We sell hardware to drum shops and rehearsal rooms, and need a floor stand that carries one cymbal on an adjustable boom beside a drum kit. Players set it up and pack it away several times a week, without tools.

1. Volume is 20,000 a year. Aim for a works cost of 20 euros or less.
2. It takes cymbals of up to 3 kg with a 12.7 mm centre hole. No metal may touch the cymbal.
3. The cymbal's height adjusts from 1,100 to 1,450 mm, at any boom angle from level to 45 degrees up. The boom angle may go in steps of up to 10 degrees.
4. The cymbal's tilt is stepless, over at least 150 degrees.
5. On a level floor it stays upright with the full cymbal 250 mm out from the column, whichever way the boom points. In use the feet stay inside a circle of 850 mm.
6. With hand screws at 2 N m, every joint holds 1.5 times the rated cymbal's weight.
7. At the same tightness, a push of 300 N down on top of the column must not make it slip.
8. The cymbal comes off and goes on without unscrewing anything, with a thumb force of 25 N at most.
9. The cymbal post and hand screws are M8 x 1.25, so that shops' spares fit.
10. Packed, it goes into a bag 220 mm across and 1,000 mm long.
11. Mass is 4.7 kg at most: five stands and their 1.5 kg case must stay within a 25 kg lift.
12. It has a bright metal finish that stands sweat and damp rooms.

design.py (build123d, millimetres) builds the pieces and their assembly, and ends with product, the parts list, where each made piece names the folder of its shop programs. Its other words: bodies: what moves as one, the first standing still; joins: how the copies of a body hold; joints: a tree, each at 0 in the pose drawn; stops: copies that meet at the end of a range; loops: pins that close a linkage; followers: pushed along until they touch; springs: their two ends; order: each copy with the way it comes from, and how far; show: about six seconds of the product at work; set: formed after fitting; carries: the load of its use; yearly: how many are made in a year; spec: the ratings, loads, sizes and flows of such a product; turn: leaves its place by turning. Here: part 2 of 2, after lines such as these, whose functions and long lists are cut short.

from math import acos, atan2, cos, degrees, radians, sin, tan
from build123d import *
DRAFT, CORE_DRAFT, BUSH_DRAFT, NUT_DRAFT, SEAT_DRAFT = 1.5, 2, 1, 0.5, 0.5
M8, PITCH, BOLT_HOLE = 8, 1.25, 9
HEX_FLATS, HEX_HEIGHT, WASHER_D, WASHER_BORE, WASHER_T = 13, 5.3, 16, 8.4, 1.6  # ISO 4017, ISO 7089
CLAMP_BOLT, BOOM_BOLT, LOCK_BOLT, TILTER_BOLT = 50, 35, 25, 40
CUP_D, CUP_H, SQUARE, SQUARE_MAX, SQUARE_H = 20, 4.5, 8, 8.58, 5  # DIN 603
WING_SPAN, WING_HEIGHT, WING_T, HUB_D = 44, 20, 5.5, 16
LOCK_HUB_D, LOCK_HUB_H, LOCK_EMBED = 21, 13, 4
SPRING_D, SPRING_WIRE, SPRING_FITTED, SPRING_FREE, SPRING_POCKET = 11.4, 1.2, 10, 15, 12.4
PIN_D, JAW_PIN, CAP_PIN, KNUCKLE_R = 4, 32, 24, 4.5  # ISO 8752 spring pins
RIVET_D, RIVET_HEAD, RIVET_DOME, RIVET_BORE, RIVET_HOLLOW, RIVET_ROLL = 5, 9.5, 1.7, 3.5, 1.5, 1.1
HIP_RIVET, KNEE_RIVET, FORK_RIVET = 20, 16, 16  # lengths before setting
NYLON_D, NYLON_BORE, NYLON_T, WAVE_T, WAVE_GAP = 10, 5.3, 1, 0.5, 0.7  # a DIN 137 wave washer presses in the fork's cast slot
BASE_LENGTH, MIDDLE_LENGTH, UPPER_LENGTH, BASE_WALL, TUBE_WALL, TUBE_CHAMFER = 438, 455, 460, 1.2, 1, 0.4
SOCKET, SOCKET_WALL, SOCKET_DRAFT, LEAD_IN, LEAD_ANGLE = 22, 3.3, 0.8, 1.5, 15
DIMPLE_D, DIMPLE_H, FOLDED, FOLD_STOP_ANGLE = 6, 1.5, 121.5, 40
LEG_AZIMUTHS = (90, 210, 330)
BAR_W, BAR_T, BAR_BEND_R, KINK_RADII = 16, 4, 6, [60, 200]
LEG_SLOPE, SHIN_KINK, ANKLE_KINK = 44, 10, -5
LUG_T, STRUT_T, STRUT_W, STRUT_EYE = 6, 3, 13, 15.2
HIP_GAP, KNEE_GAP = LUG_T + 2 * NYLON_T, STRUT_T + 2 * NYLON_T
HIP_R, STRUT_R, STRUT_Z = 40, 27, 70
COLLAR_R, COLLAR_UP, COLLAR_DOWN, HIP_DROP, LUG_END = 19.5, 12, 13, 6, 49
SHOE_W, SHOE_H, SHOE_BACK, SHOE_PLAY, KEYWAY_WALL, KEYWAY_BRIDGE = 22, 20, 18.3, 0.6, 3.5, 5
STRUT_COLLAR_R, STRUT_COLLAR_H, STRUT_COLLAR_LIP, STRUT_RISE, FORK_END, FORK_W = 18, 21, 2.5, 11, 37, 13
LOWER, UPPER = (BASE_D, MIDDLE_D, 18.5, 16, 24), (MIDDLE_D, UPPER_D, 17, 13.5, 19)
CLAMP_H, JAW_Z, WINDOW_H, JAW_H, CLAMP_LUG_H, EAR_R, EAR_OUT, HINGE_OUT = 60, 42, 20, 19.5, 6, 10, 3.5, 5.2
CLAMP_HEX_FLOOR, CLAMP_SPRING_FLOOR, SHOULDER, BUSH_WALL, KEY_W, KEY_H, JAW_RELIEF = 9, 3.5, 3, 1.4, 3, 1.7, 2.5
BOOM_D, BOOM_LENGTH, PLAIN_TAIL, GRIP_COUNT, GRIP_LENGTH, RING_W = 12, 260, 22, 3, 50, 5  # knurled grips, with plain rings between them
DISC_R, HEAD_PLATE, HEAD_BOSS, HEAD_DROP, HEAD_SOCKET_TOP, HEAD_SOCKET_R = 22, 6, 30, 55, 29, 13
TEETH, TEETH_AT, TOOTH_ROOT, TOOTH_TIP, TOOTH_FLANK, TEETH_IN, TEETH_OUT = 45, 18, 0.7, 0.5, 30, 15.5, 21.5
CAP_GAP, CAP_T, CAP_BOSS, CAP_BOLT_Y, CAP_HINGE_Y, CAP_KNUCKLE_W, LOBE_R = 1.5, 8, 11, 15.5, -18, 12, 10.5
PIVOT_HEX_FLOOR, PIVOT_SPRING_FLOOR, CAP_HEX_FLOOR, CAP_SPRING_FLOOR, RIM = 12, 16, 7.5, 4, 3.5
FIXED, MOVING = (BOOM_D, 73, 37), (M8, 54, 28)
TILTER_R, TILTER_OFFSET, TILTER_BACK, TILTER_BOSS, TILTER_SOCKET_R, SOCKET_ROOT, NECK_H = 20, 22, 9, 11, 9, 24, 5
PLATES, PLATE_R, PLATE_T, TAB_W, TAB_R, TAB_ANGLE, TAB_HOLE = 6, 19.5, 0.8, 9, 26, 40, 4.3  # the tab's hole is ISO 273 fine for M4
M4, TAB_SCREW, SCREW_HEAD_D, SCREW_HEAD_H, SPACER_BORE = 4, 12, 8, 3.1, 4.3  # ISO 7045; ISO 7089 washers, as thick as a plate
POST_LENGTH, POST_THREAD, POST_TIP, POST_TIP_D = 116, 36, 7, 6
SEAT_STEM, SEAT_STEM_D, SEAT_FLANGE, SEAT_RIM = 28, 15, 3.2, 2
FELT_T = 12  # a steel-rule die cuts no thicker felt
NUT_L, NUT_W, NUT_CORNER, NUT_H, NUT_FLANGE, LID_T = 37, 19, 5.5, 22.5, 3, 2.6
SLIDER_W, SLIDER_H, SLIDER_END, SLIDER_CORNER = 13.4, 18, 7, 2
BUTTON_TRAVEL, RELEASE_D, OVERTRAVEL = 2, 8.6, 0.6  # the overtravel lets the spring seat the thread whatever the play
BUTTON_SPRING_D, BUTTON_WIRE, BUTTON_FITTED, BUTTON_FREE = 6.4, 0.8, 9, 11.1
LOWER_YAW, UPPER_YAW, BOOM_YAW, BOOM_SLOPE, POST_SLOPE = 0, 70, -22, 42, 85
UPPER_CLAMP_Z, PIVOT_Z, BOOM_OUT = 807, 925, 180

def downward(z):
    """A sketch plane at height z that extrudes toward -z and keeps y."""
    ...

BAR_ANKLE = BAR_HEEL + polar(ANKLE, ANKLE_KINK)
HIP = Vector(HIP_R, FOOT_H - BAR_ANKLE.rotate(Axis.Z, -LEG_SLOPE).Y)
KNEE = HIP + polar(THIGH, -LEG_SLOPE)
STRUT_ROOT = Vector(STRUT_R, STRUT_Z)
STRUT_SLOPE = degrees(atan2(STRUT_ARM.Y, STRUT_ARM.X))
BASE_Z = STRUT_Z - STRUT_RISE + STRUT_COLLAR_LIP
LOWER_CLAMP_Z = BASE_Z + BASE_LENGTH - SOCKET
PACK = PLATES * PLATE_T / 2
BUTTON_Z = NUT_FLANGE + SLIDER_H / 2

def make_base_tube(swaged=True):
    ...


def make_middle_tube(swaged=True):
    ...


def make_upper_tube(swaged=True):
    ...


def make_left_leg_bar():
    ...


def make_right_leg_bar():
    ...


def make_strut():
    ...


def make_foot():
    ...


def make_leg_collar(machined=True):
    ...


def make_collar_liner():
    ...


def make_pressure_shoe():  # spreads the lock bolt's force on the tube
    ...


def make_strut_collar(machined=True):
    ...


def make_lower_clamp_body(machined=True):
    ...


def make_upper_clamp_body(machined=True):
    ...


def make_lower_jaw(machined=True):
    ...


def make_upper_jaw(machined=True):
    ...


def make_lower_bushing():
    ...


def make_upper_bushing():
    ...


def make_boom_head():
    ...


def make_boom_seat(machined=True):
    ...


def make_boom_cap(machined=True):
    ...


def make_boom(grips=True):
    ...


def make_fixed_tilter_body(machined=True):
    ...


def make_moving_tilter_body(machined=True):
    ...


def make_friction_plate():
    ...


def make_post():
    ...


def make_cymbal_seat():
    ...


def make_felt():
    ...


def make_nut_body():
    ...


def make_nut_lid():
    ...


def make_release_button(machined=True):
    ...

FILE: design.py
def wing():
    tip = WING_SPAN / 2
    with BuildPart() as blade:
        with BuildSketch(Plane.XZ) as outline:
            Polygon((-6, 4), (6, 4), (tip, 10), (tip, WING_HEIGHT - 1.5), (0, WING_HEIGHT - 0.5), (-tip, WING_HEIGHT - 1.5), (-tip, 10), align=None)
            fillet(outline.vertices().filter_by(lambda v: abs(v.X) == tip), 4)
        extrude(amount=WING_T / 2, both=True, taper=2 * DRAFT)
        fillet(blade.edges().group_by(Axis.Y)[0] + blade.edges().group_by(Axis.Y)[-1], 1.5)
    return blade.part

def make_wing_nut(machined=True):
    with BuildPart() as nut:
        Cone(HUB_D / 2, HUB_D / 2 - 1, WING_HEIGHT, align=(Align.CENTER, Align.CENTER, Align.MIN))
        fillet(nut.edges().sort_by(Axis.Z)[-1], 1.5)
        add(wing())
        if machined:
            with Locations((0, 0, WING_HEIGHT)):  # M8
                Hole(M8 / 2, WING_HEIGHT)
    return nut.part


def make_lock_wing():
    with BuildPart() as handle:
        with BuildSketch(Plane.XZ) as hub:
            Polygon((0, 0), (M8 / 2, 0), (LOCK_HUB_D / 2, 0.6), (LOCK_HUB_D / 2 - 0.5, LOCK_HUB_H - 1), (0, LOCK_HUB_H), align=None)
            fillet(hub.vertices().sort_by(Axis.X)[-2], 3)
        revolve(axis=Axis.Z)
        add(wing())
        add(Pos(Z=LOCK_EMBED) * make_hex_bolt(LOCK_BOLT), mode=Mode.SUBTRACT)  # cast round the bolt's head
    return handle.part


def make_ring(outside, bore, height):
    """Washers, spring pins, and coil springs as fitted."""
    with BuildPart() as ring:
        with BuildSketch():
            Circle(outside / 2)
            Circle(bore / 2, mode=Mode.SUBTRACT)
        extrude(amount=height)
    return ring.part


def make_clamp_spring():
    return make_ring(SPRING_D, SPRING_D - 2 * SPRING_WIRE, SPRING_FITTED)


def make_button_spring():
    return make_ring(BUTTON_SPRING_D, BUTTON_SPRING_D - 2 * BUTTON_WIRE, BUTTON_FITTED)


def make_hex_bolt(length):
    with BuildPart() as bolt:
        with BuildSketch():
            RegularPolygon(HEX_FLATS / 2, 6, major_radius=False)
        extrude(amount=HEX_HEIGHT)
        Cylinder(M8 / 2, length, align=(Align.CENTER, Align.CENTER, Align.MAX))
        chamfer(bolt.edges().sort_by(Axis.Z)[0], 0.6)
    return bolt.part


def make_cup_bolt():
    with BuildPart() as bolt:
        with BuildSketch(Plane.XZ):
            with BuildLine():
                Polyline((0, CUP_H), (0, -TILTER_BOLT), (M8 / 2 - 0.6, -TILTER_BOLT), (M8 / 2, 0.6 - TILTER_BOLT), (M8 / 2, 0), (CUP_D / 2, 0), (CUP_D / 2, 0.8))
                TangentArc((0, CUP_H), (CUP_D / 2, 0.8), tangent=(1, 0))
            make_face()
        revolve(axis=Axis.Z)
        Box(SQUARE + 0.1, SQUARE + 0.1, SQUARE_H, align=(Align.CENTER, Align.CENTER, Align.MAX))
    return bolt.part


def make_tab_screw():
    with BuildPart() as screw:
        Cylinder(SCREW_HEAD_D / 2, SCREW_HEAD_H, align=(Align.CENTER, Align.CENTER, Align.MIN))
        fillet(screw.edges().sort_by(Axis.Z)[-1], 1.8)
        Cylinder(M4 / 2, TAB_SCREW, align=(Align.CENTER, Align.CENTER, Align.MAX))
        with BuildSketch(downward(SCREW_HEAD_H)), PolarLocations(0, 2, angular_range=180):
            Rectangle(M4, 1)
        extrude(amount=2, mode=Mode.SUBTRACT)
    return screw.part


def make_rivet(grip):
    """As set: the hollow tail is rolled over until the washers are snug, and the shank doesn't swell."""
    with BuildPart() as rivet:
        with BuildSketch(Plane.XZ):
            with BuildLine():
                TangentArc((0, RIVET_DOME), (RIVET_HEAD / 2, 0), tangent=(1, 0))
                Polyline((RIVET_HEAD / 2, 0), (RIVET_D / 2, 0), (RIVET_D / 2, -grip), (RIVET_BORE / 2 + 2 * RIVET_ROLL, -grip))
                RadiusArc((RIVET_BORE / 2 + 2 * RIVET_ROLL, -grip), (RIVET_BORE / 2, -grip), RIVET_ROLL)
                Polyline((RIVET_BORE / 2, -grip), (RIVET_BORE / 2, RIVET_HOLLOW - grip), (0, RIVET_HOLLOW - grip), (0, RIVET_DOME))
            make_face()
        revolve(axis=Axis.Z)
    return rivet.part


# Places. A leg's plane has x outward and y up; a hand screw's place is under its washer, with z outward.
LEGS = [Rot(Z=azimuth) * Rot(X=90) for azimuth in LEG_AZIMUTHS]
BARS = [leg * Pos(HIP) * Rot(Z=-LEG_SLOPE) for leg in LEGS]
HIP_GRIP, KNEE_GRIP = HIP_GAP + 2 * BAR_T, KNEE_GAP + 2 * BAR_T
PIVOT_WASHERS = [leg * Pos(at) * Pos(Z=z) for leg in LEGS for at, z in (
    (STRUT_ROOT, STRUT_T / 2), (HIP, LUG_T / 2), (KNEE, STRUT_T / 2), (HIP, -HIP_GAP / 2), (KNEE, -KNEE_GAP / 2))]
COLLAR = Pos(Z=HIP.Y + HIP_DROP)
LOCK = COLLAR * Rot(X=90) * Pos(Z=SHOE_BACK + LOCK_BOLT - LOCK_EMBED) * Rot(Z=-8)
CLAMPS = [(Pos(Z=LOWER_CLAMP_Z) * Rot(Z=LOWER_YAW), LOWER), (Pos(Z=UPPER_CLAMP_Z) * Rot(Z=UPPER_YAW), UPPER)]
JAW_HINGES = [at * Pos(radius + HINGE_OUT, 0, JAW_Z) for at, (_, _, radius, *_) in CLAMPS]
EARS = [at * Pos(-radius - EAR_OUT, 0, JAW_Z) * Rot(X=90) for at, (_, _, radius, *_) in CLAMPS]
JAW_SCREWS = [ear * Pos(Z=seat) for ear, (*_, seat) in zip(EARS, (LOWER, UPPER))]
HEAD = Pos(Z=PIVOT_Z) * Rot(Z=BOOM_YAW) * Rot(X=90)
SWING = HEAD * Rot(Z=BOOM_SLOPE)
SEAT = SWING * Rot(Y=180)
CAP_HINGE = SEAT * Pos(0, CAP_HINGE_Y, CAP_GAP) * Rot(Y=90)
BOOM = SWING * Rot(Y=90)
TILTER = SWING * Pos(BOOM_OUT + FIXED[1], TILTER_OFFSET)
FIXED_AT, MOVING_AT = TILTER * Rot(Z=180), TILTER * Rot(Z=POST_SLOPE - BOOM_SLOPE) * Rot(X=180)
TABS = [at * Rot(Z=TAB_ANGLE) * Pos(TAB_R, 0, PACK) * Rot(X=180) for at in (FIXED_AT, MOVING_AT)]
POST = MOVING_AT * Pos(0, TILTER_OFFSET) * Rot(Y=90) * Rot(Z=90)
FELT_Z = MOVING[1] + SEAT_STEM + SEAT_FLANGE
NUT = POST * Pos(Z=FELT_Z + 2 * FELT_T)
BUTTON_SPRING = NUT * Pos(SLIDER_END, 0, BUTTON_Z) * Rot(Y=90)
SCREWS = [*JAW_SCREWS, SWING * Pos(Z=HEAD_BOSS), SEAT * Pos(0, CAP_BOLT_Y, CAP_BOSS), MOVING_AT * Pos(Z=TILTER_BOSS + WASHER_T)]
WING_ANGLES = (40, 60, 55, 130, 95)
SPRINGS = [*(at * Pos(Z=-CLAMP_SPRING_FLOOR) for at in EARS), SWING * Pos(Z=PIVOT_SPRING_FLOOR), SEAT * Pos(0, CAP_BOLT_Y, -CAP_SPRING_FLOOR)]
TUBES = [Pos(Z=BASE_Z), CLAMPS[1][0] * Pos(Z=SOCKET - MIDDLE_LENGTH), Pos(Z=PIVOT_Z - HEAD_DROP + SOCKET - UPPER_LENGTH) * Rot(Z=BOOM_YAW)]

if __name__ == "__main__":
    left_bar, right_bar, strut, foot = make_left_leg_bar(), make_right_leg_bar(), make_strut(), make_foot()
    hip_rivet, knee_rivet, fork_rivet = make_rivet(HIP_GRIP), make_rivet(KNEE_GRIP), make_rivet(FORK_W)
    wing_nut, washer, spring = make_wing_nut(), make_ring(WASHER_D, WASHER_BORE, WASHER_T), make_clamp_spring()
    clamp_bolt, boom_bolt = Rot(X=180) * make_hex_bolt(CLAMP_BOLT), Rot(X=180) * make_hex_bolt(BOOM_BOLT)
    jaw_pin, cap_pin = (make_ring(PIN_D, PIN_D - 1.6, length) for length in (JAW_PIN, CAP_PIN))
    pivot_washer, wave_washer = (make_ring(NYLON_D, NYLON_BORE, thickness) for thickness in (NYLON_T, WAVE_T))
    plate, spacer, tab_screw, felt = make_friction_plate(), make_ring(TAB_W, SPACER_BORE, PLATE_T), make_tab_screw(), make_felt()
    assembly = Compound(children=[
        TUBES[0] * make_base_tube(),  # Base tube-1
        TUBES[1] * make_middle_tube(),  # Middle tube-1
        TUBES[2] * make_upper_tube(),  # Upper tube-1
        Pos(Z=STRUT_Z - STRUT_RISE) * make_strut_collar(),  # Strut collar-1
        COLLAR * make_leg_collar(),  # Leg collar-1
        COLLAR * make_collar_liner(),  # Collar liner-1
        COLLAR * Rot(X=90) * make_pressure_shoe(),  # Pressure shoe-1
        LOCK * make_lock_wing(),  # Lock wing-1
        LOCK * Pos(Z=LOCK_EMBED) * make_hex_bolt(LOCK_BOLT),  # Lock bolt-1
        *[at * left_bar for at in BARS],  # Left leg bar
        *[at * right_bar for at in BARS],  # Right leg bar
        *[at * Pos(BAR_ANKLE) * Rot(Z=LEG_SLOPE) * foot for at in BARS],  # Foot
        *[leg * Pos(STRUT_ROOT) * Rot(Z=STRUT_SLOPE) * strut for leg in LEGS],  # Strut
        *[leg * Pos(HIP) * Pos(Z=HIP_GRIP / 2) * hip_rivet for leg in LEGS],  # Hip rivet
        *[leg * Pos(KNEE) * Pos(Z=KNEE_GRIP / 2) * knee_rivet for leg in LEGS],  # Knee rivet
        *[leg * Pos(STRUT_ROOT) * Pos(Z=FORK_W / 2) * fork_rivet for leg in LEGS],  # Fork rivet
        *[at * pivot_washer for at in PIVOT_WASHERS],  # Pivot washer
        *[leg * Pos(STRUT_ROOT) * Pos(Z=-STRUT_T / 2 - WAVE_T) * wave_washer for leg in LEGS],  # Wave washer
        CLAMPS[0][0] * make_lower_clamp_body(),  # Lower clamp body-1
        CLAMPS[0][0] * make_lower_bushing(),  # Lower bushing-1

        CLAMPS[0][0] * Pos(Z=JAW_Z) * make_lower_jaw(),  # Lower jaw-1
        CLAMPS[1][0] * make_upper_clamp_body(),  # Upper clamp body-1
        CLAMPS[1][0] * make_upper_bushing(),  # Upper bushing-1

        CLAMPS[1][0] * Pos(Z=JAW_Z) * make_upper_jaw(),  # Upper jaw-1
        *[at * Pos(Z=-JAW_PIN / 2) * jaw_pin for at in JAW_HINGES],  # Jaw pin
        *[at * Pos(Z=-CLAMP_HEX_FLOOR) * clamp_bolt for at in EARS],  # Clamp bolt
        HEAD * make_boom_head(),  # Boom head-1
        SEAT * make_boom_seat(),  # Boom seat-1
        SEAT * make_boom_cap(),  # Boom cap-1
        CAP_HINGE * Pos(Z=-CAP_PIN / 2) * cap_pin,  # Cap pin-1
        SWING * Pos(Z=PIVOT_HEX_FLOOR) * boom_bolt,  # Boom bolt-1
        SEAT * Pos(0, CAP_BOLT_Y, -CAP_HEX_FLOOR) * boom_bolt,  # Boom bolt-2
        BOOM * Pos(Z=BOOM_OUT + FIXED[1] - FIXED[2] - BOOM_LENGTH) * make_boom(),  # Boom-1
        FIXED_AT * make_fixed_tilter_body(),  # Fixed tilter body-1
        MOVING_AT * make_moving_tilter_body(),  # Moving tilter body-1
        *[at * Rot(Z=TAB_ANGLE) * Pos(Z=PACK - (2 * i + 0.5) * PLATE_T) * plate for at in (FIXED_AT, MOVING_AT) for i in range(PLATES // 2)],  # Friction plate
        *[at * Pos(Z=(2 * i + 1) * PLATE_T) * spacer for at in TABS for i in range(PLATES // 2 - 1)],  # Tab spacer
        *[at * Pos(Z=(PLATES - 1) * PLATE_T) * tab_screw for at in TABS],  # Tab screw
        FIXED_AT * Pos(Z=TILTER_BOSS) * make_cup_bolt(),  # Tilter bolt-1
        MOVING_AT * Pos(Z=TILTER_BOSS) * make_ring(WASHER_D, WASHER_BORE, WASHER_T),  # Nylon washer-1
        *[at * washer for at in SCREWS],  # Washer
        *[at * Pos(Z=WASHER_T) * Rot(Z=angle) * wing_nut for at, angle in zip(SCREWS, WING_ANGLES)],  # Wing nut
        *[at * spring for at in SPRINGS],  # Clamp spring
        POST * Pos(Z=MOVING[2]) * make_post(),  # Post-1
        POST * Pos(Z=MOVING[1]) * make_cymbal_seat(),  # Cymbal seat-1
        *[POST * Pos(Z=FELT_Z + i * FELT_T) * felt for i in range(2)],  # Felt
        NUT * make_nut_body(),  # Nut body-1
        NUT * Pos(Z=NUT_H) * make_nut_lid(),  # Nut lid-1
        NUT * Pos(Z=BUTTON_Z) * make_release_button(),  # Release button-1
        BUTTON_SPRING * make_button_spring(),  # Button spring-1
    ])


def point(at):
    return [round(v, 3) + 0 for v in at.position]


def way(at):
    return [round(v, 6) + 0 for v in at.z_axis.direction]


def joint(name, kind, on, at, **more):
    """A joint about or along the z axis of a place; it moves the body of its own name."""
    return {"name": name, "type": kind, "on": on, "moves": name, "at": point(at), "axis": way(at), **more}


def all_round(low, high):
    return {"slide": [low, high], "turn": [-180, 180]}


def put(*copies, along, travel):
    return {"put": list(copies), "from": way(along), "travel": travel}


def made(name, material, finish, **more):
    return {name: {"folder": name.lower().replace(" ", "_"), "material": material, "finish": finish, **more}}


def male(length, start=0):
    return [{"male": True, "d": M8, "pitch": PITCH, "from": [0, 0, start], "to": [0, 0, start + length]}]


def female(length, start=0):
    return [{**male(length, start)[0], "male": False}]


# Travels: each ends where two pieces meet or one comes out
FOLD, SWING_RANGE, TILT_RANGE, REACH = [-38.5, FOLDED], [-97, 193], [-82, 143.5], [-BOOM_OUT + DISC_R, 70]
TAIL_CLEAR = 20  # drawn out so far, the boom swings past upright, where it can be stowed in the tube
NUT_LIFT = 60
OFF_THREAD = 17 * 360
UP, FLIP = Location(), Rot(X=180)
LEG_NUMBERS = (1, 2, 3)
CASTINGS = ("Strut collar", "Leg collar", "Lock wing", "Lower clamp body", "Upper clamp body", "Lower jaw", "Upper jaw",
            "Boom head", "Boom seat", "Boom cap", "Fixed tilter body", "Moving tilter body")
HAND_NUTS = ("lower nut", "upper nut", "swing nut", "cap nut", "tilter nut")
NUT_CARRIERS = ("frame", "middle", "swing", "swing", "reach")


def clamp_steps(n, name):
    at, screw = CLAMPS[n - 1][0], JAW_SCREWS[n - 1]
    return [put(f"{name} bushing-1", along=UP, travel=40), put(f"Clamp bolt-{n}", along=screw * FLIP, travel=60),
            put(f"Clamp spring-{n}", along=screw, travel=50), put(f"{name} jaw-1", along=screw, travel=50),
            put(f"Jaw pin-{n}", along=at, travel=40), put(f"Washer-{n}", along=screw, travel=20), put(f"Wing nut-{n}", along=screw, travel=20)]


def pivot_washers(n):
    """Of one leg: in the fork, at hip and knee on one side, and at hip and knee on the other."""
    return [f"Pivot washer-{5 * (n - 1) + i}" for i in range(1, 6)]


def leg_steps(n):
    leg, bar, (fork, *washers) = LEGS[n - 1], BARS[n - 1], pivot_washers(n)
    slot = leg * Rot(Z=60) * Rot(Y=90)
    return [put(f"Strut-{n}", along=slot, travel=30), put(fork, f"Wave washer-{n}", along=slot, travel=30), put(f"Fork rivet-{n}", along=leg, travel=20),
            put(*washers[:2], along=leg, travel=15), put(f"Left leg bar-{n}", along=leg, travel=15),
            put(*washers[2:], along=leg * FLIP, travel=15), put(f"Right leg bar-{n}", along=leg * FLIP, travel=15),
            put(f"Hip rivet-{n}", f"Knee rivet-{n}", along=leg, travel=20), put(f"Foot-{n}", along=bar * Rot(Z=ANKLE_KINK) * Rot(Y=90), travel=40)]


def pack(n):
    """What is screwed to one tilter body, in the order of stacking."""
    return [f"Friction plate-{3 * n - 2}", f"Tab spacer-{2 * n - 1}", f"Friction plate-{3 * n - 1}", f"Tab spacer-{2 * n}", f"Friction plate-{3 * n}", f"Tab screw-{n}"]


product = {
    "name": "Boom cymbal stand",
    "yearly": 20000,
    "pieces": {
        **{k: v for name in ("Base tube", "Middle tube", "Upper tube") for k, v in made(name, "mild steel S235", "chrome", set=True).items()},
        **{k: v for name in ("Left leg bar", "Right leg bar", "Strut") for k, v in made(name, "mild steel S235", "chrome").items()},
        **{k: v for name in CASTINGS for k, v in made(name, "zinc", "chrome").items()},
        **made("Wing nut", "zinc", "chrome"),
        **made("Pressure shoe", "zinc", "zinc"),
        **made("Friction plate", "steel DC01", "chrome"),
        **made("Boom", "free-cutting steel 11SMnPb30", "chrome"),
        **made("Post", "cold-heading steel C10C", "chrome", threads=male(POST_THREAD, POST_LENGTH - POST_TIP - POST_THREAD)),
        **made("Collar liner", "PA6", "black plastic", flexible=True),
        **made("Lower bushing", "PA6", "light grey plastic"),
        **made("Upper bushing", "PA6", "light grey plastic"),
        **made("Cymbal seat", "PA6", "black plastic"),
        **made("Nut body", "ABS", "black plastic"),
        **made("Nut lid", "ABS", "black plastic"),
        **made("Release button", "acetal (POM)", "#d8242c plastic", threads=female(SLIDER_H, -SLIDER_H / 2)),
        **made("Foot", "rubber NR", "black rubber"),
        **made("Felt", "felt", "black felt"),
        **made("Clamp spring", "stainless steel 304", "stainless steel"),
        **made("Button spring", "stainless steel 304", "stainless steel"),
        "Lock bolt": {"bought": f"ISO4017 M8x{LOCK_BOLT}"},
        "Clamp bolt": {"bought": f"ISO4017 M8x{CLAMP_BOLT}"},
        "Boom bolt": {"bought": f"ISO4017 M8x{BOOM_BOLT}"},
        "Tilter bolt": {"bought": f"cup square bolt DIN 603 M8x{TILTER_BOLT}", "material": "steel", "finish": "chrome", "grams": 23, "threads": male(22, -TILTER_BOLT)},
        "Washer": {"bought": "ISO7089 M8"},
        "Nylon washer": {"bought": "NYLON M8"},
        "Pivot washer": {"bought": "NYLON M5"},
        "Wave washer": {"bought": "DIN137 M5"},
        "Tab spacer": {"bought": "ISO7089 M4"},
        "Tab screw": {"bought": f"ISO7045 M4x{TAB_SCREW}"},
        **{name: {"bought": f"semi-tubular rivet DIN 6791 {RIVET_D}x{length}", "material": "steel", "finish": "chrome", "set": True}
           for name, length in (("Hip rivet", HIP_RIVET), ("Knee rivet", KNEE_RIVET), ("Fork rivet", FORK_RIVET))},
        **{name: {"bought": f"spring pin ISO 8752 {PIN_D}x{length}", "material": "spring steel", "finish": "zinc steel"}
           for name, length in (("Jaw pin", JAW_PIN), ("Cap pin", CAP_PIN))},
    },
    "bodies": {
        "frame": ["Base tube-1", "Strut collar-1", "Lower clamp body-1", "Lower bushing-1", "Jaw pin-1", "Clamp bolt-1", "Clamp spring-1",
                  *[copy for n in LEG_NUMBERS for copy in (f"Fork rivet-{n}", f"Wave washer-{n}", pivot_washers(n)[0])]],
        "fold": ["Leg collar-1", "Collar liner-1", "Pressure shoe-1"],
        "leg lock": ["Lock wing-1", "Lock bolt-1"],
        **{f"leg {n}": [f"{name}-{n}" for name in ("Left leg bar", "Right leg bar", "Foot", "Hip rivet", "Knee rivet")] + pivot_washers(n)[1:] for n in LEG_NUMBERS},
        **{f"strut {n}": [f"Strut-{n}"] for n in LEG_NUMBERS},
        "lower jaw": ["Lower jaw-1"],
        "middle": ["Middle tube-1", "Upper clamp body-1", "Upper bushing-1", "Jaw pin-2", "Clamp bolt-2", "Clamp spring-2"],
        "upper jaw": ["Upper jaw-1"],
        "upper": ["Upper tube-1", "Boom head-1", "Clamp spring-3"],
        "swing": ["Boom seat-1", "Boom bolt-1", "Boom bolt-2", "Cap pin-1", "Clamp spring-4"],
        "cap": ["Boom cap-1"],
        "reach": ["Boom-1", "Fixed tilter body-1", "Tilter bolt-1", *pack(1)],
        # the seat and the lower felt are push fits that stay on in use; they can be pulled off to be renewed
        "tilt": ["Moving tilter body-1", "Post-1", "Cymbal seat-1", "Felt-1", "Nylon washer-1", *pack(2)],
        **{name: [f"Wing nut-{n}", f"Washer-{n}"] for n, name in enumerate(HAND_NUTS, 1)},  # each washer is loose and only follows its nut
        "cymbal nut": ["Nut body-1", "Nut lid-1", "Button spring-1"],
        "button": ["Release button-1"],
        "top felt": ["Felt-2"],
    },
    "joins": [
        ["Base tube-1", "Strut collar-1", "crimp"], ["Base tube-1", "Lower clamp body-1", "crimp"],  # swaged from inside
        ["Middle tube-1", "Upper clamp body-1", "crimp"], ["Upper tube-1", "Boom head-1", "crimp"],
        ["Jaw pin-1", "Lower clamp body-1", "press"], ["Jaw pin-2", "Upper clamp body-1", "press"], ["Cap pin-1", "Boom seat-1", "press"],
        ["Fixed tilter body-1", "Boom-1", "overmould"], ["Moving tilter body-1", "Post-1", "overmould"],
        ["Cymbal seat-1", "Post-1", "press"], ["Felt-1", "Cymbal seat-1", "press"],
        ["Collar liner-1", "Leg collar-1", "snap"], ["Lock wing-1", "Lock bolt-1", "overmould"],
        ["Nut lid-1", "Nut body-1", "weld"],  # ultrasonic, on the body's ridge
        *[[f"Foot-{n}", f"{side} leg bar-{n}", "press"] for n in LEG_NUMBERS for side in ("Left", "Right")],
    ],
    "joints": [
        joint("leg lock", "screw", "fold", LOCK, pitch=PITCH, range=[0, OFF_THREAD], comes_out=True),
        joint("fold", "slide", "frame", COLLAR, range=FOLD, after={"leg lock": 360}, holds_by=["Pressure shoe-1", "Base tube-1"], lifted=True),
        *[joint(f"leg {n}", "hinge", "fold", leg * Pos(HIP)) for n, leg in enumerate(LEGS, 1)],
        *[joint(f"strut {n}", "hinge", "frame", leg * Pos(STRUT_ROOT)) for n, leg in enumerate(LEGS, 1)],
        *[joint(name, "screw", on, at, pitch=PITCH, range=[0, OFF_THREAD], comes_out=True) for name, on, at in zip(HAND_NUTS, NUT_CARRIERS, SCREWS)],
        joint("lower jaw", "hinge", "frame", JAW_HINGES[0], range=[0, 2]),
        joint("middle", "turn-slide", "frame", UP, range=all_round(LOWER_CLAMP_Z + CLAMP_H - UPPER_CLAMP_Z, 170), comes_out=True,
              after={"lower nut": 360}, holds_by=["Lower jaw-1", "Middle tube-1"]),
        joint("upper jaw", "hinge", "middle", JAW_HINGES[1], range=[0, 2]),
        joint("upper", "turn-slide", "middle", UP, range=all_round(UPPER_CLAMP_Z + CLAMP_H - PIVOT_Z + HEAD_DROP, 440), comes_out=True,
              after={"upper nut": 360}, holds_by=["Upper jaw-1", "Upper tube-1"]),
        joint("swing", "turn-slide", "upper", HEAD, range={"slide": [-PITCH, 0], "turn": SWING_RANGE},
              after={"cap nut": 360, "reach.slide": TAIL_CLEAR, "swing nut": 360, "swing.slide": -PITCH}, holds_by=["Boom seat-1", "Boom head-1"]),
        joint("cap", "hinge", "swing", CAP_HINGE, range=[0, 2.5]),
        joint("reach", "turn-slide", "swing", BOOM, range=all_round(*REACH), comes_out=True, after={"cap nut": 360}, holds_by=["Boom seat-1", "Boom-1"]),
        joint("tilt", "hinge", "reach", TILTER, range=TILT_RANGE, after={"tilter nut": 360}, holds_by=["Friction plate-1", "Friction plate-6"]),
        joint("cymbal nut", "turn-slide", "tilt", NUT, range=all_round(0, NUT_LIFT), comes_out=True, after={"button": BUTTON_TRAVEL}, holds_by=["Release button-1", "Post-1"]),
        # off the post the button comes out by OVERTRAVEL more, until the slider meets the housing
        joint("button", "slide", "cymbal nut", BUTTON_SPRING, range=[0, BUTTON_TRAVEL]),
        joint("top felt", "slide", "tilt", NUT, range=[0, NUT_LIFT - FELT_T], comes_out=True, holds_by="hand",
              after={"button": BUTTON_TRAVEL, "cymbal nut.slide": NUT_LIFT}),
    ],
    "loops": [{"between": [f"leg {n}", f"strut {n}"], "at": point(leg * Pos(KNEE)), "axis": way(leg)} for n, leg in enumerate(LEGS, 1)],
    "followers": [{"joint": name, "between": [piece, f"Washer-{n}"], "toward": 1}
                  for name, piece, n in (("lower jaw", "Lower jaw-1", 1), ("upper jaw", "Upper jaw-1", 2), ("cap", "Boom cap-1", 4))],
    "stops": [
        {"joint": "fold", "at": FOLD[0], "between": ["Strut-1", "Strut collar-1"]},
        {"joint": "fold", "at": FOLD[1], "between": ["Collar liner-1", "Base tube-1"]},
        {"joint": "button", "at": BUTTON_TRAVEL, "between": ["Release button-1", "Nut body-1"]},
        {"joint": "tilt", "at": TILT_RANGE[0], "between": ["Moving tilter body-1", "Fixed tilter body-1"]},
        {"joint": "reach.slide", "at": REACH[0], "between": ["Fixed tilter body-1", "Boom seat-1"]},
        *[{"joint": "swing.turn", "at": end, "between": ["Boom-1", "Boom head-1"]} for end in SWING_RANGE],
    ],
    "springs": [
        *[{"copy": f"Clamp spring-{n}", "from": [a, point(at)], "to": [b, point(at * Pos(Z=SPRING_FITTED))]}
          for n, (at, (a, b)) in enumerate(zip(SPRINGS, (("frame", "lower jaw"), ("middle", "upper jaw"), ("swing", "upper"), ("swing", "cap"))), 1)],
        {"copy": "Button spring-1", "from": ["button", point(BUTTON_SPRING)], "to": ["cymbal nut", point(BUTTON_SPRING * Pos(Z=BUTTON_FITTED))]},
    ],
    "order": [
        {"put": ["Base tube-1"]},
        put("Lower clamp body-1", along=UP, travel=30),
        {"group": "collar", "steps": [{"put": ["Leg collar-1"]}, put("Collar liner-1", along=UP, travel=35),
                                      {"put": ["Pressure shoe-1"], "path": [[0, 15, 0], [0, 0, 30]]}]},
        put("@collar", along=FLIP, travel=280),
        put("Strut collar-1", along=FLIP, travel=25),
        *leg_steps(1), *leg_steps(2), *leg_steps(3),
        {"group": "T-bolt", "steps": [{"put": ["Lock bolt-1"]}, put("Lock wing-1", along=LOCK, travel=15)]},
        put("@T-bolt", along=LOCK, travel=25),
        *clamp_steps(1, "Lower"),
        {"group": "middle section", "steps": [
            {"put": ["Middle tube-1"]}, put("Upper clamp body-1", along=UP, travel=30), *clamp_steps(2, "Upper")]},
        put("@middle section", along=UP, travel=180),
        {"group": "boom clamp", "steps": [
            {"put": ["Boom seat-1"]}, put("Boom bolt-1", along=SEAT, travel=55), put("Boom bolt-2", along=SWING, travel=55),
            put("Clamp spring-4", along=SEAT, travel=35), put("Boom cap-1", along=SEAT, travel=35), put("Cap pin-1", along=CAP_HINGE, travel=40),
            put("Washer-4", along=SEAT, travel=20), put("Wing nut-4", along=SEAT, travel=20)]},
        {"group": "upper section", "steps": [
            {"put": ["Upper tube-1"]}, put("Boom head-1", along=UP, travel=30),
            put("Clamp spring-3", along=SEAT, travel=15), put("@boom clamp", along=SEAT, travel=45),
            put("Washer-3", along=SWING, travel=20), put("Wing nut-3", along=SWING, travel=20)]},
        put("@upper section", along=UP, travel=450),
        {"group": "post", "steps": [
            {"put": ["Post-1"]}, put("Moving tilter body-1", along=POST * FLIP, travel=30), *[put(copy, along=TABS[1], travel=20) for copy in pack(2)]]},
        {"group": "boom", "steps": [
            {"put": ["Boom-1"]}, put("Fixed tilter body-1", along=BOOM, travel=45), *[put(copy, along=TABS[0], travel=20) for copy in pack(1)],
            put("@post", along=BOOM, travel=50), put("Tilter bolt-1", along=FIXED_AT, travel=45),  # the two packs comb into each other
            *[put(copy, along=MOVING_AT, travel=25) for copy in ("Nylon washer-1", "Washer-5", "Wing nut-5")]]},
        put("@boom", along=BOOM, travel=250),
        put("Cymbal seat-1", along=POST, travel=100), put("Felt-1", along=POST, travel=70), put("Felt-2", along=POST, travel=60),
        {"group": "nut", "steps": [
            {"put": ["Nut body-1"]}, put("Release button-1", along=POST, travel=15), put("Button spring-1", along=POST, travel=15), put("Nut lid-1", along=POST, travel=10)]},
        put("@nut", along=POST, travel=40),  # with its button pressed
    ],
    "show": [
        {"move": {name: 360 for name in HAND_NUTS}, "seconds": 0.6},
        {"move": {"swing.slide": -PITCH}, "seconds": 0.2},
        {"move": {"middle.slide": 80, "upper.slide": 200, "swing.turn": -3 * 360 / TEETH, "reach.slide": -80, "tilt": 35}, "seconds": 1.6},
        {"move": {"swing.slide": 0}, "seconds": 0.2},
        {"move": {name: 0 for name in HAND_NUTS}, "seconds": 0.6},
        {"move": {"button": BUTTON_TRAVEL}, "seconds": 0.2},
        {"move": {"cymbal nut.slide": NUT_LIFT, "top felt": NUT_LIFT - FELT_T}, "seconds": 0.5},
        {"move": {"cymbal nut.slide": 0, "top felt": 0}, "seconds": 0.5},
        {"move": {"button": 0, "leg lock": 360}, "seconds": 0.4},
        {"move": {"fold": FOLD[1] - 1}, "seconds": 1.1},
        {"move": {"fold": 0}, "seconds": 1},
        {"move": {"leg lock": 0}, "seconds": 0.3},
    ],
    "carries": [{"on": ["Cymbal seat-1"], "newtons": 30}],
    "spec": {"size": [670, 580, 1250], "grams": 4605, "mates": [["Post-1", "M8"]]},
}
